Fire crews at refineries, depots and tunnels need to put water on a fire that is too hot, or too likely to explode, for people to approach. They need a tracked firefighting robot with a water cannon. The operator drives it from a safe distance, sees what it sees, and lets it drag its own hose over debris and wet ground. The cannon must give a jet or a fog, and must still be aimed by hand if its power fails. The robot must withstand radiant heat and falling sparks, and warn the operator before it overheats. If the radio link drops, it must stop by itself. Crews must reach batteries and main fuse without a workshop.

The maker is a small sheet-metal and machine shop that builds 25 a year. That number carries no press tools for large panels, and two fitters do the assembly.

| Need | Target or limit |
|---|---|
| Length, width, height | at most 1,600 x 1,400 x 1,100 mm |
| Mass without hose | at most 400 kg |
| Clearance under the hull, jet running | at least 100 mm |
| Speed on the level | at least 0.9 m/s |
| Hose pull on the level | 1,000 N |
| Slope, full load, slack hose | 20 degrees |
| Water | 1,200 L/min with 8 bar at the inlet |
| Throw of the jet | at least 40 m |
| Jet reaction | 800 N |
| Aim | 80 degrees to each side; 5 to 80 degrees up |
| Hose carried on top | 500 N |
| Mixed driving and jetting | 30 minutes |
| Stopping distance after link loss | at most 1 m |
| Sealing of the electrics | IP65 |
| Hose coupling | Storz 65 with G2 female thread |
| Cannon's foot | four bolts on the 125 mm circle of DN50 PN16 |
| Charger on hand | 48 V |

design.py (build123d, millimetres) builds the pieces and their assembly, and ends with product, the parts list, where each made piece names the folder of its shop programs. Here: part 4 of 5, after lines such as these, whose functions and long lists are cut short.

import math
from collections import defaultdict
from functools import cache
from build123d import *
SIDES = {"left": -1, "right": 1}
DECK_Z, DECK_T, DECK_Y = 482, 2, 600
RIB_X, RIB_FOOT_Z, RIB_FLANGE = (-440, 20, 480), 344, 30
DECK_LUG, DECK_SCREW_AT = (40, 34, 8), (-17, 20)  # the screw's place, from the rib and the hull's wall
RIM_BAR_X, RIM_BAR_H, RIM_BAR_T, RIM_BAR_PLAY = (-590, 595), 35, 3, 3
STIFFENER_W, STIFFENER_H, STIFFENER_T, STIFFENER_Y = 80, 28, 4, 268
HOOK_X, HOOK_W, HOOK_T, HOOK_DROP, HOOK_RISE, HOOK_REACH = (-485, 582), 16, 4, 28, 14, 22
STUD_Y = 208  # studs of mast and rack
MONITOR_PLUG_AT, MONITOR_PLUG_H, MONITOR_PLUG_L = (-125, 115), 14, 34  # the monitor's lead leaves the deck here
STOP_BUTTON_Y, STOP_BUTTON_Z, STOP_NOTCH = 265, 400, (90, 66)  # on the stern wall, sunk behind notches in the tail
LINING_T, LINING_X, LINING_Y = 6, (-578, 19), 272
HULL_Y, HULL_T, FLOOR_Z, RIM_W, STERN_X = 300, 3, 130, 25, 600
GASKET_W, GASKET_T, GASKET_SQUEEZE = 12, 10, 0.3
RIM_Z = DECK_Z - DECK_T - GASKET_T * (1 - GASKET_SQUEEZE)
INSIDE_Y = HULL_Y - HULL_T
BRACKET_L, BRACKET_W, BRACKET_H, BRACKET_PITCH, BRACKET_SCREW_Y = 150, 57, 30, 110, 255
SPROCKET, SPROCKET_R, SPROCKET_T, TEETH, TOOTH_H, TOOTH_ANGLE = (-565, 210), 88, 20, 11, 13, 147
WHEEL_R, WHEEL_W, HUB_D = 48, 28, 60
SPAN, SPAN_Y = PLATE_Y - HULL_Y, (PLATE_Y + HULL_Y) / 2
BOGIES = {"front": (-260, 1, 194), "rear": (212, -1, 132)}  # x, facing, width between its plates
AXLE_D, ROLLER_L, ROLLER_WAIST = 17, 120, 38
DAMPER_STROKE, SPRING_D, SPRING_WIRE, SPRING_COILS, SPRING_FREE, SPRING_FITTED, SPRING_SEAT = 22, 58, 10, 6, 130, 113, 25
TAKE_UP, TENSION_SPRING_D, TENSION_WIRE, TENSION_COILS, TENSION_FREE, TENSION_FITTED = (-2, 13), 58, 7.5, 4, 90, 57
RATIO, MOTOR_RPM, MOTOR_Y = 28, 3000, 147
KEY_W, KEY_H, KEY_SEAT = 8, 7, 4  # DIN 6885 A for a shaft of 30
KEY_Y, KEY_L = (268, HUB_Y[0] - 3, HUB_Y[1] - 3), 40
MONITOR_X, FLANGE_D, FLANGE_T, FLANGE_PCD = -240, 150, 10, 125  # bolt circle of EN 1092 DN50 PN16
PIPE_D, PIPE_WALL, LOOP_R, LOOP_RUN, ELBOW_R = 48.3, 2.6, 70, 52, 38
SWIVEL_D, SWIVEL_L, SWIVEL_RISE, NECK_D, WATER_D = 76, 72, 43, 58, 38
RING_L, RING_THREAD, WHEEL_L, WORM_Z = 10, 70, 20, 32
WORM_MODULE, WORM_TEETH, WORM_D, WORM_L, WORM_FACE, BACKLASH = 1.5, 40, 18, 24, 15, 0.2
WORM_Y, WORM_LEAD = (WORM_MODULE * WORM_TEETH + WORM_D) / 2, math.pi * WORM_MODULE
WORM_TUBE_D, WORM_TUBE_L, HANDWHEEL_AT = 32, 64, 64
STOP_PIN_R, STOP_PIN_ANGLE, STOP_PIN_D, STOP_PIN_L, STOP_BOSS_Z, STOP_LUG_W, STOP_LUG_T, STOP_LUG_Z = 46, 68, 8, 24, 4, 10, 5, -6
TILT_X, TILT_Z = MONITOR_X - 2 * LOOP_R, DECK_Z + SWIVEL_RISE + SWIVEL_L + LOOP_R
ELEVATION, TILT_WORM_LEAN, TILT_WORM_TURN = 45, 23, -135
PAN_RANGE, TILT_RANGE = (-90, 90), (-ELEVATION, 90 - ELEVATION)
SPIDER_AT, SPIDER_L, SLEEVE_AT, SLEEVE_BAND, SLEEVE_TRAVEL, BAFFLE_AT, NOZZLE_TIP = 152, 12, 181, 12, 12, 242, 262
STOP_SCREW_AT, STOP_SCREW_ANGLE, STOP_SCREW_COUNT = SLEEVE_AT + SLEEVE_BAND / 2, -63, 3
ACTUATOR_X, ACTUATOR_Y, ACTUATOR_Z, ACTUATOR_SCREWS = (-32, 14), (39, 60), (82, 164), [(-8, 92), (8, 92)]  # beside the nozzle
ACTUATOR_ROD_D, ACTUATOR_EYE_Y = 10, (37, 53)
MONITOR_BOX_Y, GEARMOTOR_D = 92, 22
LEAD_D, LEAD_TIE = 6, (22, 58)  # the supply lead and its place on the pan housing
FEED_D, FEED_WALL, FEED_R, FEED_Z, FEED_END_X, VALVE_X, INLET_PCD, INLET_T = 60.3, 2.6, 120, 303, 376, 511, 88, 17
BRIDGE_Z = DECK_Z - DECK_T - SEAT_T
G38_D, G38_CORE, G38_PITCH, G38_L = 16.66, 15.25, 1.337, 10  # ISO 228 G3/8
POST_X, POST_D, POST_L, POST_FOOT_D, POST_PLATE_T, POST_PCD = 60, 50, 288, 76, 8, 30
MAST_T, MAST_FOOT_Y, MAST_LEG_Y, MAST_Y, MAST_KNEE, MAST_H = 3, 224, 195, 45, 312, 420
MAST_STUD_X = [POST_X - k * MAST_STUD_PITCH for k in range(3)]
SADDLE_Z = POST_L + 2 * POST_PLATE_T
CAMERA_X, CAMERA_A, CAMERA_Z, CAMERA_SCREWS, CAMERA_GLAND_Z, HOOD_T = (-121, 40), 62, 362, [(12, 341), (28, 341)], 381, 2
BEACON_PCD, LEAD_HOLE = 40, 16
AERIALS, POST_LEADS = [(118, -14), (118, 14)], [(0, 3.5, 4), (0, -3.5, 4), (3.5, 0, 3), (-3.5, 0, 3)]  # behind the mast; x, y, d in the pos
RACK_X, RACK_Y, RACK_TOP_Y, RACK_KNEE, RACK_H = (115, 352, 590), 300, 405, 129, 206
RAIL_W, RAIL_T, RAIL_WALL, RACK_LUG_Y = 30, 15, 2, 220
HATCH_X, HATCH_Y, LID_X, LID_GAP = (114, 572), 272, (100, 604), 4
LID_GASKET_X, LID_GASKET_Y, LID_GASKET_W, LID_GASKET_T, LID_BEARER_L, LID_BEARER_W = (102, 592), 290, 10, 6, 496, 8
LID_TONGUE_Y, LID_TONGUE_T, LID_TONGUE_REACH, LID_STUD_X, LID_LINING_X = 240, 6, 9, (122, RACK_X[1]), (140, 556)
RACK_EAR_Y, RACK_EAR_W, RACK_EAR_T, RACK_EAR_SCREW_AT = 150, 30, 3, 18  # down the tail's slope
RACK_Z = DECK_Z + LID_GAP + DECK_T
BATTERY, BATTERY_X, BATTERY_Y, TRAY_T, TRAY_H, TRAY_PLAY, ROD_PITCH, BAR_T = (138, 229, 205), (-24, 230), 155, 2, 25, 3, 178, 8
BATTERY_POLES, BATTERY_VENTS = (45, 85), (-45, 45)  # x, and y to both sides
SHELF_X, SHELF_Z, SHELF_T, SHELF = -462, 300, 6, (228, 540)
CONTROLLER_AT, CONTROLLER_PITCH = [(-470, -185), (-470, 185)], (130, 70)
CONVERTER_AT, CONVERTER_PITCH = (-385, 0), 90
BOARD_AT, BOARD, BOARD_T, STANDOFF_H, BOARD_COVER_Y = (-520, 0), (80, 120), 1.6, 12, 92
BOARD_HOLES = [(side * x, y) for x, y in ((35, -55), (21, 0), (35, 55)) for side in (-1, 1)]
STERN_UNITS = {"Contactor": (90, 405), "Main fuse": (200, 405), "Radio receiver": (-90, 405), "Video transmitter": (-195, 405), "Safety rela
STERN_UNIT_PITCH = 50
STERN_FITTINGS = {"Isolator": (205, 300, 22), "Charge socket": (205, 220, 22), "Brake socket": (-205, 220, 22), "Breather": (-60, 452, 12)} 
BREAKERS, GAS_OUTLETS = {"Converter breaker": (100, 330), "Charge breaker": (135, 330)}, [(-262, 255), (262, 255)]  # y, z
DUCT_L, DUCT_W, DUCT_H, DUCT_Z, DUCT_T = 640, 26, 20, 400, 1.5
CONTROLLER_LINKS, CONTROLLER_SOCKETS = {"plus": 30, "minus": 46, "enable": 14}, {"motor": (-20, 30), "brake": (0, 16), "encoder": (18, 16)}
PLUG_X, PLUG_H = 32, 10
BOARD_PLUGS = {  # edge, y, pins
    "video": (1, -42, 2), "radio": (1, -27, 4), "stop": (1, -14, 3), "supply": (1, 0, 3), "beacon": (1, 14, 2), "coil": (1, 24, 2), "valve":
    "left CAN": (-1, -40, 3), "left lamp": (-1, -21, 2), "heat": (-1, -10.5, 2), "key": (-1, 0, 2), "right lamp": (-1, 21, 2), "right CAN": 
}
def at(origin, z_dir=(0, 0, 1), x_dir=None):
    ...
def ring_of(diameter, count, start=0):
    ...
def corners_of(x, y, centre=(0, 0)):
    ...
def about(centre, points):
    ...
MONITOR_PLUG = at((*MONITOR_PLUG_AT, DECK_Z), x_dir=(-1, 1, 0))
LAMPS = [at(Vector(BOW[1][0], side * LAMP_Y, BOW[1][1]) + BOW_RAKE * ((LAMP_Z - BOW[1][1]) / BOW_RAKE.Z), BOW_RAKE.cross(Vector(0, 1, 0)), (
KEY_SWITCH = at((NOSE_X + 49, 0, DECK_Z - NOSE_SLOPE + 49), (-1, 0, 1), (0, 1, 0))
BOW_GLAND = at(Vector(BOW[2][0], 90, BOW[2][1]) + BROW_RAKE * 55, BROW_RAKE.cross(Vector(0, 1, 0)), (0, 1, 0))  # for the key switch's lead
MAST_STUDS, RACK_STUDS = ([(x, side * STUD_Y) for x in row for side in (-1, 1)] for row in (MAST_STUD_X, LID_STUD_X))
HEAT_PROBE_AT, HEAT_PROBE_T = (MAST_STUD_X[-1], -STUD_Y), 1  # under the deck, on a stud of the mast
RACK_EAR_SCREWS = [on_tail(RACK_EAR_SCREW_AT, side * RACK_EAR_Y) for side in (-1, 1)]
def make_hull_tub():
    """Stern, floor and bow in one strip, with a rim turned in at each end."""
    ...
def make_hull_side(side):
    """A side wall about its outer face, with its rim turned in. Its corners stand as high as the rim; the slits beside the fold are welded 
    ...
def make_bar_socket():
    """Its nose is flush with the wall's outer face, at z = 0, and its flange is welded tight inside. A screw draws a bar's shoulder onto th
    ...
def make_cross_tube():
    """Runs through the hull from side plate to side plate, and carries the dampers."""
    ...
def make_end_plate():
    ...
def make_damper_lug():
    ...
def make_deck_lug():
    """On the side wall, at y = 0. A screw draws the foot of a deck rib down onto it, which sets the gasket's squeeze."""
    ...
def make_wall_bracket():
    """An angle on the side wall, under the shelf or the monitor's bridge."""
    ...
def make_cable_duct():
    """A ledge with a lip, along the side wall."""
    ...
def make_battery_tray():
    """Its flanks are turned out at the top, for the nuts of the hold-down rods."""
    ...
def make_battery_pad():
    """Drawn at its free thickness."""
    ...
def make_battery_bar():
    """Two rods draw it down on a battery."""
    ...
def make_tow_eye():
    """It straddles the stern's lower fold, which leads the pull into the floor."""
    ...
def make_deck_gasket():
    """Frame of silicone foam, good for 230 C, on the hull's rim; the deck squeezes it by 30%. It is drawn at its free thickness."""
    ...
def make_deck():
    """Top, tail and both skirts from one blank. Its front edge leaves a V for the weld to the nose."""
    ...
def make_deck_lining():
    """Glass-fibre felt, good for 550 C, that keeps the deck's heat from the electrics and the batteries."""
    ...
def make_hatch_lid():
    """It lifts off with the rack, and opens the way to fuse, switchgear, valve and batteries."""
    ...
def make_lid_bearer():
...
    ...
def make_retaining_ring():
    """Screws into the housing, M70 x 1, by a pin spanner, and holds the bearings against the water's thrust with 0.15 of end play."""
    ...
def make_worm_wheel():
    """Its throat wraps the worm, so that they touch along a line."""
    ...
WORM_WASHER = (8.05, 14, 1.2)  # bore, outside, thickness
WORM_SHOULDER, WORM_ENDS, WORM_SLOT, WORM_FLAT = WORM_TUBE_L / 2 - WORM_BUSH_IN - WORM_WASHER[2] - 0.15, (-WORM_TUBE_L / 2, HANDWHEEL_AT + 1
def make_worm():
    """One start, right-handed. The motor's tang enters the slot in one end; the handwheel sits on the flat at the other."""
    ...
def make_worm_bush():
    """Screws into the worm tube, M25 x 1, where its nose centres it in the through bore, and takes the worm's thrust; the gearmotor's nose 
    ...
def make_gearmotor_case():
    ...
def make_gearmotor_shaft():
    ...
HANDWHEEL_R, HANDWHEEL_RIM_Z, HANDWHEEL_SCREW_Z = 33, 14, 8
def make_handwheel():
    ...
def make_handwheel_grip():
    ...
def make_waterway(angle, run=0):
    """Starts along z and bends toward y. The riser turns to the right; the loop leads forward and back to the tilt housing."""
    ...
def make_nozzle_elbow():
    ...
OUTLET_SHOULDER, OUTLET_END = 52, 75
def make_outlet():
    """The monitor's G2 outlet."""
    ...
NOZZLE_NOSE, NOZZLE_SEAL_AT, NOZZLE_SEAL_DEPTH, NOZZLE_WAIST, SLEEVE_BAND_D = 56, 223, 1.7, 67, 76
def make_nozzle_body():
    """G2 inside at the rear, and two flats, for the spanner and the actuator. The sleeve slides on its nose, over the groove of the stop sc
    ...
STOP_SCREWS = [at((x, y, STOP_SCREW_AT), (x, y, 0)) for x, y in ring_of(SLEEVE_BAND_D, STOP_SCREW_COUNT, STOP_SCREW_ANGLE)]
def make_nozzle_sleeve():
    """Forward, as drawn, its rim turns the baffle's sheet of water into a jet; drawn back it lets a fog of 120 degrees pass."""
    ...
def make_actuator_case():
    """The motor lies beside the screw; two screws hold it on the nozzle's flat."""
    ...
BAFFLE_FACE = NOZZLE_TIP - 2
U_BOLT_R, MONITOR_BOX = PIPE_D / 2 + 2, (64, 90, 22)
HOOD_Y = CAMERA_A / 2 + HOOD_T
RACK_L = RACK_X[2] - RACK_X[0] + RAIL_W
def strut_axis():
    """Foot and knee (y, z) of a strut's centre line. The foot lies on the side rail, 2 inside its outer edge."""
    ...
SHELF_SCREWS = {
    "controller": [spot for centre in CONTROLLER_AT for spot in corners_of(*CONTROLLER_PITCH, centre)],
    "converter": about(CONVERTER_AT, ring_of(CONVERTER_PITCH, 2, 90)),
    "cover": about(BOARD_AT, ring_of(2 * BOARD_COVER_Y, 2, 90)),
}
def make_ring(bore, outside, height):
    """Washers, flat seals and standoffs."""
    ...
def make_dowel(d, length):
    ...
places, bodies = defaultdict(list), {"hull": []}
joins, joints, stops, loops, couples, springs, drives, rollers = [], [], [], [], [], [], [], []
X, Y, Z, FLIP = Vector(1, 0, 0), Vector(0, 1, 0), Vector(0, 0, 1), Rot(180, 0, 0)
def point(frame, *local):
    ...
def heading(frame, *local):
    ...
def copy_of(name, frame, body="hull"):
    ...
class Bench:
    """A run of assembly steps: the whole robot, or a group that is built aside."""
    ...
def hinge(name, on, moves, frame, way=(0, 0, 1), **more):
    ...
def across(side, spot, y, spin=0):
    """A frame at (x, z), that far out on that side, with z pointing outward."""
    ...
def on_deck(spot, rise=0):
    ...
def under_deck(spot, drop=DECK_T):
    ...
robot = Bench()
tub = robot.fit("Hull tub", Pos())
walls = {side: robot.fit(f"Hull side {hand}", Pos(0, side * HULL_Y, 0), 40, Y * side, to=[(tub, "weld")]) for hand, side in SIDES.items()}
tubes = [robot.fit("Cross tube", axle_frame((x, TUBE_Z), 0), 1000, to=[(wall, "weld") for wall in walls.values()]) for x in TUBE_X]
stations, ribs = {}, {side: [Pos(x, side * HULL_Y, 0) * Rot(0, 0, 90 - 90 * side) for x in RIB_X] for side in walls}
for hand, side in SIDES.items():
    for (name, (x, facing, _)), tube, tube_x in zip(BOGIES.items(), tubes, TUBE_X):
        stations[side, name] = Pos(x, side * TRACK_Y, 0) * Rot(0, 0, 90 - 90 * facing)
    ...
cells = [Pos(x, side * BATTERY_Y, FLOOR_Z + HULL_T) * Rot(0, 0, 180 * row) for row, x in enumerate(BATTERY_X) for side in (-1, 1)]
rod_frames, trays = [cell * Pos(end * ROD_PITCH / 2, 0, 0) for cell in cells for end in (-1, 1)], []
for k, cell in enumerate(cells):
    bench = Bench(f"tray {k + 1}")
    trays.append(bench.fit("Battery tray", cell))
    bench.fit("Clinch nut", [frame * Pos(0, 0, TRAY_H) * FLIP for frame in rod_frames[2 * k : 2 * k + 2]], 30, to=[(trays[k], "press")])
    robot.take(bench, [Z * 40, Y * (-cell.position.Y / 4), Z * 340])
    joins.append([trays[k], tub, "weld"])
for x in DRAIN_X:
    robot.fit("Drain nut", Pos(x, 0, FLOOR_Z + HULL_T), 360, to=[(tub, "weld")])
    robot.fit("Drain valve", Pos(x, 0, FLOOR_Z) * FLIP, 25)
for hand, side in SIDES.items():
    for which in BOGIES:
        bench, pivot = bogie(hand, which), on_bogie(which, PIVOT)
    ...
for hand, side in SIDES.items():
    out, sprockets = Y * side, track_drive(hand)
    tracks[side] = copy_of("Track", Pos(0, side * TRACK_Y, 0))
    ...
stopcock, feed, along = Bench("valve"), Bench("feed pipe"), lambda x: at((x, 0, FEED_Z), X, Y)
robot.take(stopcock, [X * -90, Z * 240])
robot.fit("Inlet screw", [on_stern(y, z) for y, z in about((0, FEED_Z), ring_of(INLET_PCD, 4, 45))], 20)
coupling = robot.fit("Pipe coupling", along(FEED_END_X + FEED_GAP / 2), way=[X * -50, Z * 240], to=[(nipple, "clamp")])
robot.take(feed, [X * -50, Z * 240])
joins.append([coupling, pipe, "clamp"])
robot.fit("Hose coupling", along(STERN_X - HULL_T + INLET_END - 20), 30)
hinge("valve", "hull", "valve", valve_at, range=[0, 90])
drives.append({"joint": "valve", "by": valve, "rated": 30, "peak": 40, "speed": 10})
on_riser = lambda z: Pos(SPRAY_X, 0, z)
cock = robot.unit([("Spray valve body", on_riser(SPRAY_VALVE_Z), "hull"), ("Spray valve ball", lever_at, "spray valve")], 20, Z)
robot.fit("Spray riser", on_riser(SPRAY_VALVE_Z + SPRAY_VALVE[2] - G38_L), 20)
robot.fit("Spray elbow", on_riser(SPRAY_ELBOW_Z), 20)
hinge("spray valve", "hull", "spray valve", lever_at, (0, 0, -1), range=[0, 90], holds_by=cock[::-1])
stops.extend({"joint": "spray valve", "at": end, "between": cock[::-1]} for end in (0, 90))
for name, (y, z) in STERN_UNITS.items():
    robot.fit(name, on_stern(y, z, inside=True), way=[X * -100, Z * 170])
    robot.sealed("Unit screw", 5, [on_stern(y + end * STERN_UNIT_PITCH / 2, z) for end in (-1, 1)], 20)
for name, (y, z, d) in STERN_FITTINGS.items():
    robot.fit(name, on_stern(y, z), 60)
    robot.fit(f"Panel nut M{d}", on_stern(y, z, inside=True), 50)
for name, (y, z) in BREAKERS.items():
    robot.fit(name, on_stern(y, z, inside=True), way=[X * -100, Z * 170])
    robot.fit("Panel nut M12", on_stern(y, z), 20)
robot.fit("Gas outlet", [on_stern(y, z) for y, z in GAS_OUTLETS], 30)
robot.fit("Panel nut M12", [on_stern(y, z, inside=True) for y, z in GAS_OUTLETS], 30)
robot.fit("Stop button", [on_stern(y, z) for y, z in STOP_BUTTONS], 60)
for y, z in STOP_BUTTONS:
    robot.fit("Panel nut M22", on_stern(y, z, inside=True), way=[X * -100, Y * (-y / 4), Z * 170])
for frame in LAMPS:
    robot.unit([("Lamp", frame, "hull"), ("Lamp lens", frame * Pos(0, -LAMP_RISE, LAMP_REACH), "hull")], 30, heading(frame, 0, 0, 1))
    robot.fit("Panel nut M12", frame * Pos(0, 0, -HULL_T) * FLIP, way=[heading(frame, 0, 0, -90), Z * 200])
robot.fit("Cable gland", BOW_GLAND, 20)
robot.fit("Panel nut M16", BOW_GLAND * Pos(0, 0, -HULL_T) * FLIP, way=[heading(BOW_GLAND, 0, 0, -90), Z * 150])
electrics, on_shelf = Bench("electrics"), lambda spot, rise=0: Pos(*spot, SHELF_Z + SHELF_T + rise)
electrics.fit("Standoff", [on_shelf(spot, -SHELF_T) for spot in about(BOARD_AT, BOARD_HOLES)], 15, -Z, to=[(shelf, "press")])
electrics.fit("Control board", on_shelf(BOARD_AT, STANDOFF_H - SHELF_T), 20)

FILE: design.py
electrics.fit("Board screw", [on_shelf(spot, STANDOFF_H - SHELF_T + BOARD_T) for spot in about(BOARD_AT, BOARD_HOLES)], 15)
electrics.fit("Board cover", on_shelf(BOARD_AT) * Rot(0, 0, 90), 60)
electrics.fit("Motor controller", [on_shelf(spot) for spot in CONTROLLER_AT], 20)
electrics.fit("Converter", on_shelf(CONVERTER_AT), 20)
electrics.fit("Unit screw", [on_shelf(spot, DECK_T if name == "cover" else 5) for name, spots in SHELF_SCREWS.items() for spot in spots], 60)
robot.take(electrics, [Z * 8, X * 10, Z * 200])
for name, rise in (("Washer M6", 0), ("Shelf screw", 1.6)):
    robot.fit(name, [on_shelf(spot, rise) for spot in corners_of(BRACKET_PITCH, 2 * BRACKET_SCREW_Y, (SHELF_X, 0))], 30)
for cell, tray in zip(cells, trays):
    for k in range(4):
        pad = cell * Rot(0, 0, 90 * k) * at((BATTERY[k % 2] / 2 + TRAY_PLAY, 0, TRAY_H / 2), -X, Y)
        robot.fit("Battery pad", pad, way=[heading(pad, 0, 0, 40), Z * 360], to=[(tray, "glue")])
robot.fit("Battery", [cell * Pos(0, 0, TRAY_T) for cell in cells], 360)
robot.fit("Battery rod", [frame * Pos(0, 0, 227) for frame in rod_frames], 360)
robot.fit("Battery bar", [cell * Pos(0, 0, TRAY_T + BATTERY[2]) for cell in cells], 150)
robot.fit("Lock nut M6", [frame * Pos(0, 0, TRAY_T + BATTERY[2] + BAR_T) for frame in rod_frames], 30)

bridge = Bench("bridge")
channel = bridge.fit("Monitor bridge", Pos(MONITOR_X, 0, BRIDGE_Z))
bridge.fit("Monitor seat", Pos(MONITOR_X, 0, BRIDGE_Z), 20, to=[(channel, "weld")])
robot.take(bridge, Z, 60)
robot.fit("Screw M6", [Pos(*spot, BRIDGE_Z) for spot in corners_of(BRACKET_PITCH, 2 * BRACKET_SCREW_Y, (MONITOR_X, 0))], 30)
robot.fit("Seat screw", [on_deck(spot, -DECK_T) for spot in about((MONITOR_X, 0), BRIDGE_SCREWS)], 40)
robot.fit("Deck gasket", Pos(0, 0, RIM_Z - GASKET_T * GASKET_SQUEEZE / 2), 20, to=[(tub, "glue"), *((wall, "glue") for wall in walls.values())])

# The rack is TIG welded in a jig.
rack, rails = Bench("rack"), []
lying = lambda start, way: at(Vector(*start, RACK_Z + RAIL_T / 2), way, Z)
crosses = rack.fit("Rack cross rail", [lying((x, RAIL_W - RACK_Y), Y) for x in RACK_X])
for side in SIDES.values():
    rail = rack.fit("Rack side rail", lying((RACK_X[0] - RAIL_W / 2, side * (RACK_Y - RAIL_W / 2)), X), 20, Y * side, to=[(cross, "weld") for cross in crosses])
    (foot_y, foot_z), (knee_y, knee_z) = strut_axis()
    lean, posts = Vector(0, side * (knee_y - foot_y), knee_z - foot_z).normalized(), []
    for x in RACK_X:
        strut = rack.fit("Rack strut", at((x, side * foot_y, RACK_Z + foot_z), lean, lean.cross(X) * side), 20, Z, to=[(rail, "weld")])
        posts.append(rack.fit("Rack post", at((x, side * knee_y, RACK_Z + knee_z), Z, Y * side), 20, to=[(strut, "weld")]))
    top_at = at(((RACK_X[0] + RACK_X[2]) / 2, side * knee_y, RACK_Z + RACK_H - RAIL_W / 2), X, Y)
    top = rack.fit("Rack top rail", top_at, 20, Z, to=[(post, "weld") for post in posts])
    for end in (-1, 1):
        rack.fit("Rack corner cap", at(point(top_at, 0, 0, end * (RACK_L - RAIL_W) / 2), (end, 0, 1), Y), 10, to=[(top, "weld")])
        rack.fit("Rack end cap", at((top_at.position.X + end * RACK_L / 2, side * (RACK_Y - RAIL_W / 2), RACK_Z + RAIL_T / 2), X * end, Z), 10, to=[(rail, "weld")])
    rack.fit("Rack lug", Pos(RACK_X[2] + RAIL_W / 2, side * RACK_LUG_Y, RACK_Z + 4), 20, X, to=[(crosses[2], "weld")])
    rack.fit("Rack ear", Pos(0, side * RACK_EAR_Y, 0), 20, X, to=[(crosses[2], "weld")])
for spot, cross in zip(RACK_STUDS, [cross for cross in crosses[:2] for _ in SIDES]):
    rack.fit("Weld stud", Pos(*spot, RACK_Z) * FLIP, 20, to=[(cross, "weld")])

hatch, lid_z = Bench("hatch"), DECK_Z + LID_GAP
lid = hatch.fit("Hatch lid", Pos(0, 0, lid_z))
hatch.fit("Lid bearer", [on_deck((sum(LID_X) / 2, side * (RACK_Y - LID_BEARER_W / 2 - 1))) for side in SIDES.values()], 20, -Z, to=[(lid, "weld")])
hatch.fit("Lid tongue", [on_deck((HATCH_X[0], side * LID_TONGUE_Y)) for side in SIDES.values()], 20, -Z, to=[(lid, "weld")])
hatch.take(rack, Z, 30)
hatch.fit("Lock nut M6", [Pos(*spot, lid_z) * FLIP for spot in RACK_STUDS], 20)
hatch.fit("Lid lining", Pos(0, 0, lid_z - LINING_T), 20, -Z, to=[(lid, "glue")])

post = Bench("post")
column = post.fit("Post", on_deck((POST_X, 0), POST_PLATE_T))
foot = post.fit("Post foot", on_deck((POST_X, 0)), 20, -Z, to=[(column, "weld")])
cap = post.fit("Post cap", on_deck((POST_X, 0), POST_PLATE_T + POST_L), 20, to=[(column, "weld")])
post.fit("Camera saddle", on_deck((0, 0)), 20)
post.fit("Screw M6", [on_deck(spot, SADDLE_Z + MAST_T) for spot in about((POST_X, 0), ring_of(POST_PCD, 4, 45))], 60)
post.fit("Cable seal", on_deck((POST_X, 0), SADDLE_Z + MAST_T), 60, to=[(cap, "press")])
post.fit("Aerial", [on_deck(spot, SADDLE_Z + MAST_T) for spot in AERIALS], 30)
post.fit("Panel nut M12", [under_deck(spot, -SADDLE_Z) for spot in AERIALS], 20)
camera, CAMERA_GLAND = Bench("camera"), at((CAMERA_X[1], 0, DECK_Z + CAMERA_GLAND_Z), X, Y)
camera.unit([("Camera", on_deck((0, 0)), "hull"), ("Camera lens", at((CAMERA_X[0] + 4, 0, DECK_Z + CAMERA_Z), -X), "hull"), ("Camera gland", CAMERA_GLAND, "hull")], 0, None)
camera.fit("Camera hood", on_deck((0, 0)), 70)
post.take(camera, Z, 40)
for side in SIDES.values():
    post.fit("Camera screw", [across(side, (x, DECK_Z + z), HOOD_Y + MAST_T) for x, z in CAMERA_SCREWS], 20)

mast = Bench("mast")
legs = []
for hand, side in SIDES.items():
    legs.append(mast.fit(f"Mast leg {hand}", on_deck((0, 0)), 20, Y * side, to=[(leg, "weld") for leg in legs]))
    mast.fit("Clinch stud", [on_deck((x, side * STUD_Y), MAST_T) * FLIP for x in MAST_STUD_X], 20, Z, to=[(legs[-1], "press")])
mast.unit([("Beacon base", on_deck((POST_X, 0), MAST_H), "hull"), ("Beacon lens", on_deck((POST_X, 0), MAST_H + 20), "hull")], 20, Z)
mast.fit("Unit screw", [under_deck((POST_X, end * BEACON_PCD / 2), MAST_T - MAST_H) for end in (-1, 1)], 20)

# The deck is welded and coated; all that stands on it is screwed on from below before it is lowered onto the hull.
deck = Bench("deck")
skin = deck.fit("Deck", Pos())
deck.fit("Clinch nut", [frame * Pos(0, 0, -DECK_T) * FLIP for frame in RACK_EAR_SCREWS], 20, to=[(skin, "press")])
nose = deck.fit("Deck nose", Pos(), 20, -X, to=[(skin, "weld")])
for hand, side in SIDES.items():
    deck.fit(f"Deck corner {hand}", Pos(), 20, Vector(-1, side, 0), to=[(skin, "weld"), (nose, "weld")])
    feet = []
    for k, frame in enumerate(ribs[side]):
        bench = Bench(f"{hand} rib {k + 1}")
        feet.append(bench.fit("Deck rib", frame))
        bench.fit("Clinch nut", frame * Pos(*DECK_SCREW_AT, RIB_FOOT_Z + DECK_T), 20, to=[(feet[-1], "press")])
        deck.take(bench, -Z, 170)
        joins.append([feet[-1], skin, "weld"])
    deck.fit("Rim bar", on_deck((sum(RIM_BAR_X) / 2, side * (HULL_Y + RIM_BAR_PLAY + RIM_BAR_T / 2)), -DECK_T), 170, -Z, to=[(other, "weld") for other in (skin, *feet)])
deck.fit("Deck stiffener", on_deck((POST_X, 0), -DECK_T), 130, -Z, to=[(skin, "weld")])
deck.take(post, Z, 20)
deck.take(mast, Z, 420)
under = lambda x: DECK_T + STIFFENER_T * (x == POST_X)
HEAT_PROBE = under_deck(HEAT_PROBE_AT) * Rot(0, 0, 180)
deck.fit("Heat probe", HEAT_PROBE, 20)
deck.fit("Lock nut M6", [under_deck(spot, under(spot[0]) + HEAT_PROBE_T * (spot == HEAT_PROBE_AT)) for spot in MAST_STUDS], 20)
deck.fit("Screw M6", [under_deck(spot, under(POST_X)) for spot in about((POST_X, 0), ring_of(POST_PCD, 4, 45))], 20)
deck.fit("Cable bush", under_deck((POST_X, 0), under(POST_X)), 20, to=[(foot, "press")])
for k, (x, side) in enumerate((x, side) for x in HOOK_X for side in SIDES.values()):
    frame, hook = Pos(x, side * DECK_Y, DECK_Z - HOOK_DROP) * Rot(0, 0, -90 * side), Bench(f"hook {k + 1}")
    strap = hook.fit("Corner hook", frame)
    hook.fit("Clinch stud", frame * at((-HOOK_T, 0, 0), X), 20, Y * side, to=[(strap, "press")])
    deck.take(hook, Y * side, 30)
    deck.fit("Lock nut M6", frame * at((DECK_T, 0, 0), X), 15)
for name, frame, nut in (("Key switch", KEY_SWITCH, "Panel nut M19"), ("Monitor plug", MONITOR_PLUG, "Panel nut M16")):
    deck.fit(name, frame, 50)
    deck.fit(nut, frame * Pos(0, 0, -DECK_T) * FLIP, 32)
deck.fit("Deck lining", on_deck((0, 0), -DECK_T - LINING_T), 170, -Z, to=[(skin, "glue")])

deck.fit("Lid gasket", on_deck((0, 0), (LID_GAP - LID_GASKET_T) / 2), 20, to=[(skin, "glue")])
robot.take(deck, Z, 200)
for side in SIDES.values():
    for name, drop in (("Washer M6", 0), ("Deck screw", 1.6)):
        robot.fit(name, [frame * Pos(*DECK_SCREW_AT, RIB_FOOT_Z - DECK_LUG[2] - drop) * FLIP for frame in ribs[side]], 25)
robot.take(hatch, [X * (LID_TONGUE_REACH + 3), Z * 40])
for name, rise in (("Washer M6", 0), ("Hatch screw", 1.6)):
    robot.fit(name, [frame * Pos(0, 0, RACK_EAR_T + rise) for frame in RACK_EAR_SCREWS], 25)
SPRINKLER = on_riser(SPRAY_ELBOW_Z) * SPRAY_ELBOW_ENDS[1]
robot.fit("Sprinkler", SPRINKLER, 30)

# The monitor. Both housings, with their worms and motors, belong to the turret; the worm wheels are keyed to the spindles, with retaining compound.
PAN = on_deck((MONITOR_X, 0), SWIVEL_RISE)
TILT = at((TILT_X, LOOP_R + LOOP_RUN - SWIVEL_L, TILT_Z), Y, (math.sin(math.radians(TILT_WORM_LEAN)), 0, math.cos(math.radians(TILT_WORM_LEAN))))
JET = Pos(TILT_X, 0, TILT_Z) * Rot(0, ELEVATION - 90, 0)


def weld_lugs(bench, joint, frame, body, spindle, pin, ends, sense):
    """sense: 1 where the housing turns with the joint, -1 where the spindle does."""
    for end in ends:
        turn = frame * Rot(0, 0, STOP_PIN_ANGLE + sense * (end + math.copysign(STOP_ANGLE, end))) * Pos(0, 0, STOP_LUG_Z)
        lug = bench.fit("Stop lug", turn, 20, heading(turn, 1, 0, 0), body, [(spindle, "weld")])
        stops.append({"joint": joint, "at": end, "between": [pin, lug]})


def dress_spindle(bench, frame, body, spindle, housing):
    out = heading(frame, 0, 0, 1)
    bench.fit("Retaining ring", frame, 70, body="turret")
    bench.bearing(6909, frame * Pos(0, 0, RING_L), out, body, "turret", housing, 50)
    bench.fit("Wheel key", frame * Pos(WHEEL_KEY_R, 0, WORM_Z), 10, heading(frame, 1, 0, 0), body)
    wheel = bench.fit("Worm wheel", frame * Pos(0, 0, WORM_Z), 50, body=body, to=[(spindle, "glue")])
    bench.bearing(6909, frame * Pos(0, 0, SWIVEL_WHEEL_Z + WHEEL_L), out, body, "turret", housing, 30)
    bench.fit("Spindle circlip", frame * Pos(0, 0, SWIVEL_CLIP_Z + 0.05), 20, body=body, to=[(spindle, "snap")])
    bench.fit("Swivel O-ring", frame * Pos(0, 0, SWIVEL_SEAL_Z), 15, body=body)
    return wheel


def worm_drive(bench, joint, frame, wheel, speed, sense, turned=0):
    """The worm is wound in from the handwheel's end; a bush, then the gearmotor or the handwheel, closes each end.
    After the friction of mesh and thrust washer, each N m of the gearmotor gives 12.3 at the joint."""
    name, axis = f"{joint} worm", frame * at((0, WORM_Y, WORM_Z), X, -Y)
    spun = axis * Rot(0, 0, turned)
    out = heading(axis, 0, 0, 1)
    worm = bench.fit("Worm", spun, 75, body=name, lead=WORM_LEAD, at=axis.position)
    for turn in (Pos(), FLIP):
        bench.fit("Thrust washer", axis * turn * Pos(0, 0, WORM_SHOULDER), 70, body=name)
        bench.fit("Worm bush", axis * turn * Pos(0, 0, WORM_TUBE_L / 2), 70, body="turret")
    nose = spun * FLIP * Pos(0, 0, WORM_TUBE_L / 2 + WORM_BUSH_HEAD)
    motor = bench.unit([("Gearmotor case", nose, "turret"), ("Gearmotor shaft", nose, name)], 25, -out)
    hand = spun * Pos(0, 0, HANDWHEEL_AT)
    bench.fit("Handwheel", hand, 25, body=name)
    bench.fit("Handwheel set screw", hand * at((WORM_FLAT[0] + 6, 0, HANDWHEEL_SCREW_Z), X), 12, body=name)
    bench.fit("Handwheel grip", hand * Pos(0, -HANDWHEEL_R, HANDWHEEL_RIM_Z + 6), 20, body=name)
    hinge(name, "turret", name, axis)
    couples.append({"follows": name, "drive": joint, "ratio": sense * WORM_TEETH, "between": [worm, wheel]})
    drives.append({"joint": joint, "by": motor, "rated": 30, "peak": 45, "speed": speed})


monitor, turret, base, barrel = Bench("monitor"), Bench("turret"), Bench("monitor base"), Bench("barrel")
riser = turret.fit("Riser bend", PAN * Pos(0, 0, SWIVEL_L), body="turret")
loop_bend = turret.fit("Loop bend", at((MONITOR_X, LOOP_R + LOOP_RUN, TILT_Z), Y, -Z), 20, body="turret", to=[(riser, "weld")])
housings = [turret.fit("Swivel housing", frame, 20, heading(frame, 0, 0, -1), "turret", [(bend, "weld")]) for frame, bend in ((PAN, riser), (TILT, loop_bend))]
pins = [turret.fit("Stop pin", frame * Pos(*STOP_PIN, STOP_PIN_Z), 20, heading(frame, 0, 0, -1), "turret", [(housing, "press")]) for frame, housing in zip((PAN, TILT), housings)]
monitor.take(turret, None)
spindle = base.fit("Pan spindle", PAN)
base.fit("Monitor flange", on_deck((MONITOR_X, 0)), 50, -Z, to=[(spindle, "weld")])
weld_lugs(base, "pan", PAN, "hull", spindle, pins[0], PAN_RANGE, 1)
base.face_seal("Flange", on_deck((MONITOR_X, 0)), 40)
base.fit("Spigot O-ring", PAN * Pos(0, 0, SPIGOT_SEAL_Z), 15, -Z)
pan_wheel = dress_spindle(base, PAN, "hull", spindle, housings[0])
monitor.take(base, -Z, 80)
elbow = barrel.fit("Nozzle elbow", JET, body="barrel")
keyed = TILT * Rot(0, 0, TILT_WORM_TURN / WORM_TEETH)
spindle = barrel.fit("Tilt spindle", keyed, 20, body="barrel", to=[(elbow, "weld")])
barrel.fit("Outlet", JET, 20, body="barrel", to=[(elbow, "weld")])
weld_lugs(barrel, "tilt", TILT, "barrel", spindle, pins[1], TILT_RANGE, -1)
tilt_wheel = dress_spindle(barrel, keyed, "barrel", spindle, housings[1])
monitor.take(barrel, -Y, 80)
hinge("pan", "hull", "turret", PAN, range=list(PAN_RANGE))  # the control unit halts both axes a degree short of their stops
hinge("tilt", "turret", "barrel", TILT, range=list(TILT_RANGE))
worm_drive(monitor, "pan", PAN, pan_wheel, 24, -1)
worm_drive(monitor, "tilt", TILT, tilt_wheel, 10, 1, TILT_WORM_TURN)
box_at = at((MONITOR_X + PIPE_D / 2, MONITOR_BOX_Y, TILT_Z), X, -Z)
u_bolt_at = box_at * Pos(0, -12, -PIPE_D / 2)
monitor.fit("U-bolt", u_bolt_at, 100, Z, "turret", turn={"at": u_bolt_at.position, "axis": Y, "angle": 90})
monitor.fit("Monitor control unit", box_at, 40, body="turret")
monitor.fit("Lock nut M4", [box_at * Pos(end * U_BOLT_R, -12, MONITOR_BOX[2]) for end in (-1, 1)], 15, body="turret")
tie = copy_of("Cable tie", PAN * Pos(0, 0, 6), "turret")
monitor.step([tie], None, 0, in_place="tied")
joins.append([tie, housings[0], "tie"])

nozzle, core, jet = Bench("nozzle"), Bench("baffle stem"), heading(JET, 0, 0, 1)
body = nozzle.fit("Nozzle body", JET, body="barrel")
core.fit("Spider", JET * Pos(0, 0, SPIDER_AT), body="barrel")
core.fit("Baffle stem", JET * Pos(0, 0, (SPIDER_AT + SPIDER_L + BAFFLE_AT) / 2), 20, body="barrel")
core.fit("Baffle screw", JET * Pos(0, 0, SPIDER_AT) * FLIP, 30, body="barrel")
nozzle.take(core, -jet, 200)
for side in SIDES.values():
    nozzle.fit("Spider screw", JET * at((0, side * 33.95, SPIDER_AT + SPIDER_L / 2), Y * side), 15, body="barrel")
nozzle.fit("Baffle", JET, 30, body="barrel")
nozzle.fit("Baffle screw", JET * Pos(0, 0, BAFFLE_FACE - 7), 30, body="barrel")
nozzle.fit("Sleeve O-ring", JET * Pos(0, 0, NOZZLE_SEAL_AT), 45, body="barrel")
nozzle.fit("Nozzle sleeve", JET, 110, body="sleeve")
stop, *_ = [nozzle.fit("Sleeve stop screw", JET * frame, 15, body="sleeve") for frame in STOP_SCREWS]
nozzle.fit("Outlet gasket", JET * Pos(0, 0, OUTLET_END - 0.5), 40, -jet, "barrel")
actuator = nozzle.unit([("Actuator case", JET, "barrel"), ("Actuator rod", JET, "sleeve")], 20, Y)
nozzle.fit("Actuator screw", [JET * at((x, ACTUATOR_Y[1], z), Y) for x, z in ACTUATOR_SCREWS], 35, body="barrel")
nozzle.fit("Actuator rod screw", JET * at((0, ACTUATOR_EYE_Y[1], STOP_SCREW_AT), Y), 30, body="sleeve")
monitor.take(nozzle, jet, 30)
joints.append({"name": "sleeve", "type": "slide", "on": "barrel", "moves": "sleeve", "at": point(JET, 0, 0, NOZZLE_SEAL_AT), "axis": jet, "range": [-SLEEVE_TRAVEL, 0]})
stops.extend({"joint": "sleeve", "at": end, "between": [stop, body]} for end in joints[-1]["range"])
drives.append({"joint": "sleeve", "by": actuator, "rated": 800, "peak": 1000, "speed": 4})  # the water pushes the sleeve back with 400 N; O-ring and guide add 350
robot.take(monitor, Z, 50)
for x, y in ring_of(FLANGE_PCD, 4):
    robot.sealed("Flange bolt", 12, [on_deck((MONITOR_X + x, y), FLANGE_T)], way=[Z * 41, Y * (160 if y > 1 else -160)])

# Supply rails
#   48 V: four 12 V 60 Ah batteries in series, 150 A fuse, isolator, contactor; 25 mm2 to the right motor controller and on to the left (2 x 38 A, 2 x 75 A peak)
#   Charging: from the socket by a 20 A breaker to the main fuse, so that the isolator can stay open. Hoses lead the batteries' gas out through the stern
#   24 V 8 A: converter, fed from behind the isolator by a 10 A breaker; four cores of 1.5 mm2 to the monitor's control unit
#   12 V 6 A: converter; to the control board, which feeds lamps (1.5 A), beacon (0.4 A), valve (1.3 A), safety relay (0.2 A), contactor coil (0.4 A), radio (0.2 A), video and camera (0.9 A), each branch by a resetting fuse
# Drivers and inputs
#   Track motors: a controller each, with a lead for the phases (3 x 10 mm2), one for the brake and one for the encoder; CAN from the board
#   Brakes: for towing, 24 V from the recovery vehicle at the brake socket lifts both, by a diode each
#   Pan and tilt motors with their encoders, and the nozzle's actuator: the monitor's control unit, which the handset reaches by radio; a lead each
#   Valve: supply, open, shut and position by one lead from the board. Radio: serial lead to the board. Camera: lead to the video transmitter
#   Heat: the probe under the deck is read by the board, which sends its temperature to the handset and warns from 120 C
#   Stop: the key switch feeds a safety relay. Each of its two channels, a pair of cores, runs in series through a stop contact of the radio receiver and a contact of both stop buttons; a break, or a short between them, trips it.
#     The receiver itself opens both its contacts on the handset's stop, within 0.5 s of losing the link, and when its supply fails; the control board has no part in that.
#     The relay's contacts cut the contactor's coil, the enable of the 24 V and the valve's supply, and by a lead of their own the torque and brake enable of both controllers:
#     the brakes close whatever the 48 V does, and the valve shuts by itself. It is set again only by the handset's start button, whose contact in the receiver lies in series with the contactor's mirror contact.
#     Six cores of 0.5 mm2 run from the relay to the receiver (both channels and the start), and four from there to the left button and on to the right
# Leads above the deck are of silicone, with a glass braid. Those to the deck have plugs, and 300 to spare to reach them; they are drawn without
cables = []


def lead(d, colour, *corners, body="hull"):
    """A cable along straights, with bends of a little over three diameters at the corners."""
    corners = [Vector(c) for c in corners]
    ways = [(b - a).normalized() for a, b in zip(corners, corners[1:])]
    through = [[body, corners[0], ways[0]]]
    for corner, came, goes in zip(corners[1:], ways, ways[1:]):
        reach = 3.4 * d * math.tan(math.radians(came.get_angle(goes) / 2))
        through += [[body, corner - came * reach, came], [body, corner + goes * reach, goes]]
    cables.append({"d": d, "finish": f"{colour} rubber", "through": [*through, [body, corners[-1], ways[-1]]]})
    return cables[-1]["through"]


def from_board(name, run):
    """Up from a plug of the board, and that far out from under its cover."""
    edge, y, _ = BOARD_PLUGS[name]
    x, z = BOARD_AT[0] + edge * PLUG_X, SHELF_Z + STANDOFF_H + BOARD_T + PLUG_H
    return (x, y, z), (x, y, z + 18), (x + edge * run, y, z + 18)


def in_duct(side, lane, start=-DUCT_L / 2 - 25, end=DUCT_L / 2 + 25):
    """Along a duct; lanes 0 to 2 lie on its floor, 3 to 5 on top of them."""
    return [(x, side * (INSIDE_Y - DUCT_W + 4.5 + 4.4 * (lane % 3)), DUCT_Z + 2.5 + 4.5 * (lane // 3)) for x in (start, end)]


def terminal(k, pole, rise=0):
    """The rear batteries stand the other way round, so that each plus faces the next minus."""
    return point(cells[k], BATTERY_POLES[0], BATTERY_POLES[1] * (-1 if pole == "+" else 1), TRAY_T + BATTERY[2] + 8 + rise)


def vent(row, side, outer, rise=0):
    """A battery's inner or outer gas nipple; the outer ones of the front row are plugged."""
    return Vector(BATTERY_X[row] + BATTERY_VENTS[0] * (-1 if row else 1), side * (BATTERY_Y + BATTERY_VENTS[1] * (1 if outer else -1)), terminal(0, "+", rise).Z)


def controller(side, x, y, z):
    return Vector(CONTROLLER_AT[0][0] + x, side * (CONTROLLER_AT[1][1] + y), SHELF_Z + SHELF_T + z)


def stern(name, x, y=0, z=0):
    """A point at x, that far beside and above the middle of a unit on the stern wall."""
    spot = {**STERN_UNITS, **STERN_FITTINGS, **BREAKERS}[name]
    return x, spot[0] + y, spot[1] + z


plus, minus, enable = CONTROLLER_LINKS.values()
for a, b in ((1, 0), (0, 2), (2, 3)):
    lead(10, "red", terminal(a, "+"), terminal(a, "+", 38), terminal(b, "-", 38), terminal(b, "-"))
lead(10, "red", terminal(3, "+"), terminal(3, "+", 38), (440, 225, 386), stern("Main fuse", 500, 20), stern("Main fuse", 555, 20))
lead(10, "red", stern("Main fuse", 555, -20), stern("Main fuse", 510, -20), stern("Isolator", 510, 0, 5.5), stern("Isolator", 555, 0, 5.5))
lead(10, "red", stern("Isolator", 555, 0, -5.5), stern("Isolator", 465, 0, -5.5), stern("Contactor", 465, 20), stern("Contactor", 523, 20))
lead(10, "red", stern("Contactor", 523, -20), stern("Contactor", 420, -20), (420, 290.4, DUCT_Z + 6), controller(1, plus, 105.4, 102), controller(1, plus, 105.4, 12), controller(1, plus, 53, 12))
lead(10, "black", terminal(1, "-"), terminal(1, "-", 40), controller(1, minus, 91, 84), controller(1, minus, 91, 12), controller(1, minus, 53, 12))
for colour, x in (("red", plus), ("black", minus)):
    lead(10, colour, controller(1, x, -53, 12), controller(-1, x, -53, 12))
lead(4, "red", stern("Main fuse", 562, -20, -4), stern("Main fuse", 562, -20, -33), stern("Charge breaker", 530, 0, 5), stern("Charge breaker", 562, 0, 5))
lead(4, "red", stern("Charge breaker", 562, 0, -5), stern("Charge breaker", 530, 0, -5), stern("Charge socket", 530, 5), stern("Charge socket", 570, 5))
lead(4, "black", stern("Charge socket", 570, -5), stern("Charge socket", 400, -5), (400, 260, 365), (70, 260, 365), (50, 240, 344), terminal(1, "-") + Vector(8, 0, -4))
lead(4, "red", stern("Contactor", 530, 20, -4), stern("Converter breaker", 530, 0, 5), stern("Converter breaker", 562, 0, 5))
lead(4, "red", stern("Converter breaker", 562, 0, -5), stern("Converter breaker", 480, 0, -5), (380, 130, 430), *in_duct(1, 3)[::-1], (-345, 90, 400), (-320, 25, 324), (-357, 25, 324))
lead(4, "black", terminal(1, "-") + Vector(-8, 0, -4), (-10, 240, 344), (-40, 225, 362), (-300, 60, 362), (-300, 12, 316), (-357, 12, 316))
lead(5, "black", (-413, 0, 329), (-435, 0, 329), *from_board("supply", 36)[::-1])
motor_x = SPROCKET[0] + GEARBOX_INPUT_X + MOTOR_L
for side, hand in ((-1, "left"), (1, "right")):
    outlet_y, outlet_z = GAS_OUTLETS[side > 0]
    lead(6, "grey", vent(0, side, False), vent(0, side, False, 22), vent(1, side, False, 22), vent(1, side, False))
    lead(6, "grey", vent(1, side, True), vent(1, side, True, 22), vent(1, side, True, 22) + X * 55, (330, side * 200, outlet_z), (480, outlet_y, outlet_z), (STERN_X - 24, outlet_y, outlet_z))
    for name, d, x, radius in (("motor", 11, motor_x - 22, 72), ("brake", 4, motor_x + BRAKE_L / 2, 48), ("encoder", 4, motor_x + BRAKE_L + ENCODER_L / 2, 30)):
        end = controller(side, 66, *CONTROLLER_SOCKETS[name])
        lead(d, "orange" if name == "motor" else "black", (x, side * MOTOR_Y, SPROCKET[1] + radius), (x, side * MOTOR_Y, end.Z), end + X * (20 if name == "motor" else 75), end)
    lead(4, "grey", *from_board(f"{hand} CAN", 29), controller(side, -111, 0, 16), controller(side, -66, 0, 16))
    lamp = LAMPS[side > 0]
    lead(4, "black", *from_board(f"{hand} lamp", 46), point(lamp, 0, 0, -52), point(lamp, 0, 0, -14))
on_brake = lambda y: (motor_x + BRAKE_L / 2, y, SPROCKET[1])
lead(4, "black", stern("Brake socket", 570), stern("Brake socket", 440), (440, -240, 390), *in_duct(-1, 3)[::-1], (-375, -250, 385), (-330, -250, 350), on_brake(-240), on_brake(-MOTOR_Y - 48))
lead(4, "black", on_brake(48 - MOTOR_Y), on_brake(MOTOR_Y - 48))
lead(4, "black", *from_board("key", 58), point(BOW_GLAND, -45, 0, -40), point(BOW_GLAND, 0, 0, -40), point(BOW_GLAND, 0, 0, 42), point(BOW_GLAND, -45, -5, 42), point(KEY_SWITCH, 28, 0, -14), point(KEY_SWITCH, 9.5, 0, -14))
lead(4, "black", *from_board("video", 45), (-420, -90, 400), *in_duct(-1, 2), stern("Video transmitter", 480, -25), stern("Video transmitter", 567, -25))
receiver = lambda x, y, z: stern("Radio receiver", x, y, z)
lead(4, "grey", *from_board("radio", 60), (-400, -80, 400), *in_duct(-1, 1), receiver(480, 0, 0), receiver(552, 0, 0))
relay = lambda x, y, z: stern("Safety relay", x, y, z)
button = lambda side, x, z=0: (x, side * STOP_BUTTON_Y, STOP_BUTTON_Z + z)
lead(4, "yellow", *from_board("stop", 75), (-380, -70, 400), *in_duct(-1, 0), relay(480, -30, 0), relay(552, -30, 0))
lead(6, "yellow", relay(552, 30, 18), relay(520, 30, 18), receiver(520, -10, -18), receiver(552, -10, -18))
lead(5, "yellow", receiver(552, -30, -18), receiver(520, -30, -18), button(-1, 520), button(-1, 555))
lead(5, "yellow", button(-1, 570, 11), button(-1, 570, 50), button(1, 570, 50), button(1, 570, 11))
lead(4, "yellow", relay(565, 45, 24), stern("Contactor", 565, -20, -56), stern("Contactor", 565, -20, -30))
lead(5, "yellow", relay(552, -30, -18), relay(460, -30, -18), *in_duct(-1, 4)[::-1], controller(-1, enable, 90, 100), controller(-1, enable, 90, 12), controller(-1, enable, 53, 12))
lead(5, "yellow", controller(-1, enable, -53, 12), controller(1, enable, -53, 12))
lead(3, "white", *from_board("heat", 28), (-580, -10.5, 420), (-370, -STUD_Y, 420), point(HEAT_PROBE, 75, 0, 60), point(HEAT_PROBE, 36, 0, 2.5), point(HEAT_PROBE, 23, 0, 2.5))
lead(4, "black", *from_board("coil", 60), (-400, 80, 400), *in_duct(1, 0), stern("Contactor", 390, 0, -20), stern("Contactor", 537, 0, -20))
lead(4, "grey", *from_board("valve", 45), (-420, 90, 400), *in_duct(1, 1), (375, 15, 385), (VALVE_X - 65, 15, 385))
in_post = lambda k, z: (POST_X + POST_LEADS[k][0], POST_LEADS[k][1], z)
lead(4, "black", *from_board("beacon", 75), (-370, 60, 420), (0, 60, 420), in_post(0, 420), in_post(0, DECK_Z + MAST_H))
lead(4, "black", stern("Video transmitter", 567, 10, 15), stern("Video transmitter", 480, 10, 15), in_post(1, 420), in_post(1, DECK_Z + SADDLE_Z + 32), point(CAMERA_GLAND, -3.5, -20, 42), point(CAMERA_GLAND, 0, 0, 42), point(CAMERA_GLAND, 0, 0, 16))
for k, (name, x, y, z, aerial) in enumerate((("Radio receiver", 552, -20, 18, AERIALS[0]), ("Video transmitter", 567, 30, 24, AERIALS[1]))):
    level, foot = STERN_UNITS[name][1] + 26 - 20 * k, Vector(aerial[0] - 12, aerial[1], DECK_Z + SADDLE_Z + MAST_T + 4)
    over = Vector(in_post(2 + k, foot.Z + 14 + 8 * k))
    lead(3, "black", stern(name, x, y, z), stern(name, 500, y, z), (POST_X + 60, 24 * k - 12, level), in_post(2 + k, level), over, (foot.X - 22, foot.Y, over.Z), foot - X * 10, foot)
socket_at = lambda y, drop=0: point(box_at, MONITOR_BOX[0] / 2 + drop, y, MONITOR_BOX[2] / 2)
lead(LEAD_D, "#7a1015", (-357, -15, 324), (-310, -15, 324), (-310, -60, 400), (-170, -60, 400), (*MONITOR_PLUG_AT, 400), (*MONITOR_PLUG_AT, DECK_Z - 8))
# The monitor's lead lies in a bight on the deck, under the sweep of the crank: 330 from plug to tie, where a pan of 90 degrees needs 290.
bight = lambda x, y, rise=LEAD_D / 2 + 0.5: point(MONITOR_PLUG, x, y, rise)
on_tie = lambda z, out=0: point(PAN, LEAD_TIE[0], LEAD_TIE[1] + out, z)
loop = lead(LEAD_D, "#7a1015", bight(MONITOR_PLUG_L, 0, MONITOR_PLUG_H), bight(160, 0, MONITOR_PLUG_H), bight(160, 46), bight(85, 46))
loop += [["turret", on_tie(-17, 20), -Y], ["turret", on_tie(3), Z], ["turret", on_tie(46), Z], ["turret", socket_at(-30), Z]]

from_motor = lambda frame, out: point(frame, -WORM_TUBE_L / 2 - 22, WORM_Y + GEARMOTOR_D / 2 + out, WORM_Z)
lead(3, "#7a1015", from_motor(PAN, 0), from_motor(PAN, 22), socket_at(0, 56), socket_at(0), body="turret")
lead(3, "#7a1015", from_motor(TILT, 0), from_motor(TILT, 14), (TILT_X + 42, 193, TILT_Z - 34), (MONITOR_X + 5, 193, TILT_Z - 34), socket_at(30, 26), socket_at(30), body="turret")
# The actuator's lead hangs in a bight under the tilt axis.
to_nozzle = lead(3, "#7a1015", socket_at(15), socket_at(15, 22), (MONITOR_X - 30, 100, TILT_Z - 54), (TILT_X + 80, 36, TILT_Z - 45), body="turret")
to_nozzle += [["turret", (TILT_X + 5, 32, TILT_Z - 58), -X], ["barrel", point(JET, -52, 36, 25), heading(JET, 1, 0, 2).normalized()], ["barrel", point(JET, -22, 50, ACTUATOR_Z[0]), jet]]

STEEL, STRONG_STEEL, SHAFT_STEEL, STAINLESS = "mild steel S235", "structural steel S355", "steel C45", "stainless steel 304"
ALLOY, SHEET_ALLOY, BRONZE = "aluminium 6061-T6", "aluminium 5052-H32", "phosphor bronze"
RED, DEEP_RED, BLACK, ZINC, NICKEL = "#b8222c paint", "#a80f14 paint", "#2e2f31 paint", "zinc steel", "nickel"
MOTOR = "brushless servo motor 48 V 1800 W, 3000 rpm, 5.7 N m, 110 frame, with spring-applied brake 8 N m and encoder"
GEARBOX = "right-angle two-stage planetary gearbox 28:1, 115 frame, 160 N m, 320 N m peak, hollow shaft 30"
GEARMOTOR = "brushless planetary gear motor 24 V 70 W, 22 mm, 2.5 N m at 160 rpm, 3.7 N m peak, with absolute multi-turn encoder, IP67"
ACTUATOR = "linear actuator 24 V 15 W, stroke 12, 800 N at 4 mm/s, 1000 N peak, self-locking screw, with potentiometer, IP67"
DAMPER, VALVE = "coil-over damper 188 x 22, with bump stop and bushed eyes of 10", "ball valve DN50, G2, PN16, with electric actuator 12 V 15 W, 30 N m, position potentiometer and fail-safe capacitor that shuts it"
SPRAY_COCK = "mini ball valve G3/8, male and female, bore 8, PN25, with lever and PTFE seats that hold it"
CAMERA, BEACON, LAMP = "video camera 12 V 4 W, IP67", "LED beacon 12 V 5 W, amber, IP67", "LED work lamp 12 V 9 W, IP67"


def made(folder, material, finish, **more):
    return {"folder": folder, "material": material, "finish": finish, **more}


def bought(name, **more):
    return {"bought": name, **more}


def thread(male, d, pitch, start, end):
    return {"male": male, "d": d, "pitch": pitch, "from": start, "to": end}


def g38(male, frame, top):
    """A pipe thread of 3/8 along that frame's z, from top downward."""
    return thread(male, G38_D, G38_PITCH, point(frame, 0, 0, top), point(frame, 0, 0, top - G38_L))


def driven_to(distance):
    axes = {joint["name"]: joint["axis"] for joint in joints}
    return {"roll": distance, **{name: round(-axes[name].Y * math.degrees(distance / WHEEL_R)) for name in rollers}}


WATER_IN = (STERN_X - HULL_T + INLET_END - 10, 0, FEED_Z)
UNIT_THREADS = [thread(False, 5, 0.8, (end * STERN_UNIT_PITCH / 2, 0, 0), (end * STERN_UNIT_PITCH / 2, 0, 12)) for end in (-1, 1)]

if __name__ == "__main__":
    assembly = Compound(children=[
        *[place * make_hull_tub() for place in places["Hull tub"]],  # Hull tub
        *[place * make_hull_side(-1) for place in places["Hull side left"]],  # Hull side left
        *[place * make_hull_side(1) for place in places["Hull side right"]],  # Hull side right
        *[place * make_cross_tube() for place in places["Cross tube"]],  # Cross tube
        *[place * make_end_plate() for place in places["End plate"]],  # End plate
        *[place * make_bar_socket() for place in places["Bar socket"]],  # Bar socket
        *[place * make_damper_lug() for place in places["Damper lug"]],  # Damper lug
        *[place * make_deck_lug() for place in places["Deck lug"]],  # Deck lug
        *[place * make_wall_bracket() for place in places["Wall bracket"]],  # Wall bracket
        *[place * make_cable_duct() for place in places["Cable duct"]],  # Cable duct
        *[place * make_battery_tray() for place in places["Battery tray"]],  # Battery tray
        *[place * make_battery_pad() for place in places["Battery pad"]],  # Battery pad
        *[place * make_battery_bar() for place in places["Battery bar"]],  # Battery bar
        *[place * make_tow_eye() for place in places["Tow eye"]],  # Tow eye
        *[place * make_deck_gasket() for place in places["Deck gasket"]],  # Deck gasket
        *[place * make_deck() for place in places["Deck"]],  # Deck
        *[place * make_deck_nose() for place in places["Deck nose"]],  # Deck nose
        *[place * make_deck_corner(-1) for place in places["Deck corner left"]],  # Deck corner left
        *[place * make_deck_corner(1) for place in places["Deck corner right"]],  # Deck corner right
        *[place * make_deck_rib() for place in places["Deck rib"]],  # Deck rib
        *[place * make_rim_bar() for place in places["Rim bar"]],  # Rim bar
        *[place * make_deck_stiffener() for place in places["Deck stiffener"]],  # Deck stiffener
        *[place * make_corner_hook() for place in places["Corner hook"]],  # Corner hook
        *[place * make_deck_lining() for place in places["Deck lining"]],  # Deck lining
        *[place * make_hatch_lid() for place in places["Hatch lid"]],  # Hatch lid
        *[place * make_lid_bearer() for place in places["Lid bearer"]],  # Lid bearer
        *[place * make_lid_tongue() for place in places["Lid tongue"]],  # Lid tongue
        *[place * make_lid_gasket() for place in places["Lid gasket"]],  # Lid gasket
        *[place * make_lid_lining() for place in places["Lid lining"]],  # Lid lining
        *[place * make_track() for place in places["Track"]],  # Track
        *[place * make_side_plate(-1) for place in places["Side plate left"]],  # Side plate left
        *[place * make_side_plate(1) for place in places["Side plate right"]],  # Side plate right
        *[place * make_side_cover(-1) for place in places["Side cover left"]],  # Side cover left
        *[place * make_side_cover(1) for place in places["Side cover right"]],  # Side cover right
        *[place * make_tyre() for place in places["Tyre"]],  # Tyre
        *[place * make_roller_hub() for place in places["Roller hub"]],  # Roller hub
        *[place * make_wheel_hub() for place in places["Wheel hub"]],  # Wheel hub
        *[place * make_long_axle() for place in places["Long axle"]],  # Long axle
        *[place * make_axle(BOGIES["front"][2]) for place in places["Front bogie axle"]],  # Front bogie axle
        *[place * make_axle(BOGIES["rear"][2]) for place in places["Rear bogie axle"]],  # Rear bogie axle
        *[place * make_centre_axle(BOGIES["front"][2]) for place in places["Front centre axle"]],  # Front centre axle
        *[place * make_centre_axle(BOGIES["rear"][2]) for place in places["Rear centre axle"]],  # Rear centre axle
        *[place * make_spacer(*SPACERS["Distance tube"]) for place in places["Distance tube"]],  # Distance tube
        *[place * make_spacer(*SPACERS["Wheel spacer"]) for place in places["Wheel spacer"]],  # Wheel spacer
        *[place * make_spacer(*SPACERS["Rear wheel spacer"]) for place in places["Rear wheel spacer"]],  # Rear wheel spacer
        *[place * make_spacer(*SPACERS["Short spacer"]) for place in places["Short spacer"]],  # Short spacer
        *[place * make_spacer(*SPACERS["Long spacer"]) for place in places["Long spacer"]],  # Long spacer
        *[place * make_spacer(*SPACERS["Inner carrier spacer"]) for place in places["Inner carrier spacer"]],  # Inner carrier spacer
        *[place * make_spacer(*SPACERS["Outer carrier spacer"]) for place in places["Outer carrier spacer"]],  # Outer carrier spacer
        *[place * make_spacer(*SPACERS["Inner idler spacer"]) for place in places["Inner idler spacer"]],  # Inner idler spacer
        *[place * make_spacer(*SPACERS["Outer idler spacer"]) for place in places["Outer idler spacer"]],  # Outer idler spacer
        *[place * make_spacer(*SPACERS["Sprocket spacer"]) for place in places["Sprocket spacer"]],  # Sprocket spacer
        *[place * make_bogie_plate() for place in places["Bogie plate"]],  # Bogie plate
        *[place * make_arm_plate() for place in places["Arm plate"]],  # Arm plate
        *[place * make_arm_core() for place in places["Arm core"]],  # Arm core
        *[place * make_arm_boss(SPAN) for place in places["Pivot boss"]],  # Pivot boss
        *[place * make_arm_boss(ROLLER_L) for place in places["Apex boss"]],  # Apex boss
        *[place * make_arm_bush() for place in places["Arm bush"]],  # Arm bush
        *[place * make_grease_nipple() for place in places["Grease nipple"]],  # Grease nipple
        *[place * make_damper_body() for place in places["Damper body"]],  # Damper body
        *[place * make_damper_rod() for place in places["Damper rod"]],  # Damper rod
        *[place * make_spring(SPRING_D, SPRING_WIRE, SPRING_FITTED) for place in places["Suspension spring"]],  # Suspension spring
        *[place * make_spring_collar() for place in places["Spring collar"]],  # Spring collar
        *[place * make_idler_wheel() for place in places["Idler wheel"]],  # Idler wheel
        *[place * make_idler_axle() for place in places["Idler axle"]],  # Idler axle
        *[place * make_slide_plate(-1) for place in places["Slide plate left"]],  # Slide plate left
        *[place * make_slide_plate(1) for place in places["Slide plate right"]],  # Slide plate right
        *[place * make_guide_pin() for place in places["Guide pin"]],  # Guide pin
        *[place * make_abutment() for place in places["Abutment"]],  # Abutment
        *[place * make_spring(TENSION_SPRING_D, TENSION_WIRE, TENSION_FITTED) for place in places["Tension spring"]],  # Tension spring
        *[place * make_spring_sleeve() for place in places["Spring sleeve"]],  # Spring sleeve
        *[place * make_screw_lock(-1) for place in places["Screw lock left"]],  # Screw lock left
        *[place * make_screw_lock(1) for place in places["Screw lock right"]],  # Screw lock right
        *[place * make_sprocket() for place in places["Sprocket"]],  # Sprocket
        *[place * make_sprocket_hub() for place in places["Sprocket hub"]],  # Sprocket hub
        *[place * make_drive_shaft() for place in places["Drive shaft"]],  # Drive shaft
        *[place * make_inner_housing() for place in places["Inner housing"]],  # Inner housing
        *[place * make_outer_housing() for place in places["Outer housing"]],  # Outer housing
        *[place * make_key(KEY_L, KEY_W, KEY_H) for place in places["Drive key"]],  # Drive key
        *[place * make_lip_seal() for place in places["Shaft seal"]],  # Shaft seal
        *[place * make_gearbox_case() for place in places["Gearbox case"]],  # Gearbox case
        *[place * make_gearbox_output() for place in places["Gearbox output"]],  # Gearbox output
        *[place * make_gearbox_input() for place in places["Gearbox input"]],  # Gearbox input
        *[place * make_motor_stator() for place in places["Motor stator"]],  # Motor stator
        *[place * make_motor_rotor() for place in places["Motor rotor"]],  # Motor rotor
        *[place * make_motor_brake() for place in places["Motor brake"]],  # Motor brake
        *[place * make_motor_encoder() for place in places["Motor encoder"]],  # Motor encoder
        *[place * make_feed_pipe() for place in places["Feed pipe"]],  # Feed pipe
        *[place * make_feed_flange() for place in places["Feed flange"]],  # Feed flange
        *[place * make_feed_nipple() for place in places["Feed nipple"]],  # Feed nipple
        *[place * make_pipe_coupling() for place in places["Pipe coupling"]],  # Pipe coupling
        *[place * make_inlet() for place in places["Inlet"]],  # Inlet
        *[place * make_hose_coupling() for place in places["Hose coupling"]],  # Hose coupling
        *[place * make_valve_body() for place in places["Valve body"]],  # Valve body
        *[place * make_valve_ball() for place in places["Valve ball"]],  # Valve ball
        *[place * make_spray_valve_body() for place in places["Spray valve body"]],  # Spray valve body
        *[place * make_spray_valve_ball() for place in places["Spray valve ball"]],  # Spray valve ball
        *[place * make_ring(12, G38_D, SPRAY_RISER_L) for place in places["Spray riser"]],  # Spray riser
        *[place * make_spray_elbow() for place in places["Spray elbow"]],  # Spray elbow
        *[place * make_sprinkler() for place in places["Sprinkler"]],  # Sprinkler
        *[place * make_monitor_bridge() for place in places["Monitor bridge"]],  # Monitor bridge
        *[place * make_monitor_seat() for place in places["Monitor seat"]],  # Monitor seat
        *[place * make_monitor_flange() for place in places["Monitor flange"]],  # Monitor flange
        *[place * make_spindle(True) for place in places["Pan spindle"]],  # Pan spindle
        *[place * make_spindle(False) for place in places["Tilt spindle"]],  # Tilt spindle
        *[place * make_stop_lug() for place in places["Stop lug"]],  # Stop lug
        *[place * make_dowel(STOP_PIN_D, STOP_PIN_L) for place in places["Stop pin"]],  # Stop pin
        *[place * make_swivel_housing() for place in places["Swivel housing"]],  # Swivel housing
        *[place * make_retaining_ring() for place in places["Retaining ring"]],  # Retaining ring
        *[place * make_worm_wheel() for place in places["Worm wheel"]],  # Worm wheel
        *[place * make_worm() for place in places["Worm"]],  # Worm
        *[place * make_ring(*WORM_WASHER) for place in places["Thrust washer"]],  # Thrust washer
        *[place * make_worm_bush() for place in places["Worm bush"]],  # Worm bush
        *[place * make_key(*WHEEL_KEY) for place in places["Wheel key"]],  # Wheel key
        *[place * make_gearmotor_case() for place in places["Gearmotor case"]],  # Gearmotor case
        *[place * make_gearmotor_shaft() for place in places["Gearmotor shaft"]],  # Gearmotor shaft
        *[place * make_handwheel() for place in places["Handwheel"]],  # Handwheel
        *[place * make_handwheel_grip() for place in places["Handwheel grip"]],  # Handwheel grip
        *[place * make_waterway(90, LOOP_RUN) for place in places["Riser bend"]],  # Riser bend
        *[place * make_waterway(180) for place in places["Loop bend"]],  # Loop bend
        *[place * make_nozzle_elbow() for place in places["Nozzle elbow"]],  # Nozzle elbow
        *[place * make_outlet() for place in places["Outlet"]],  # Outlet
        *[place * make_nozzle_body() for place in places["Nozzle body"]],  # Nozzle body
        *[place * make_nozzle_sleeve() for place in places["Nozzle sleeve"]],  # Nozzle sleeve
        *[place * make_actuator_case() for place in places["Actuator case"]],  # Actuator case
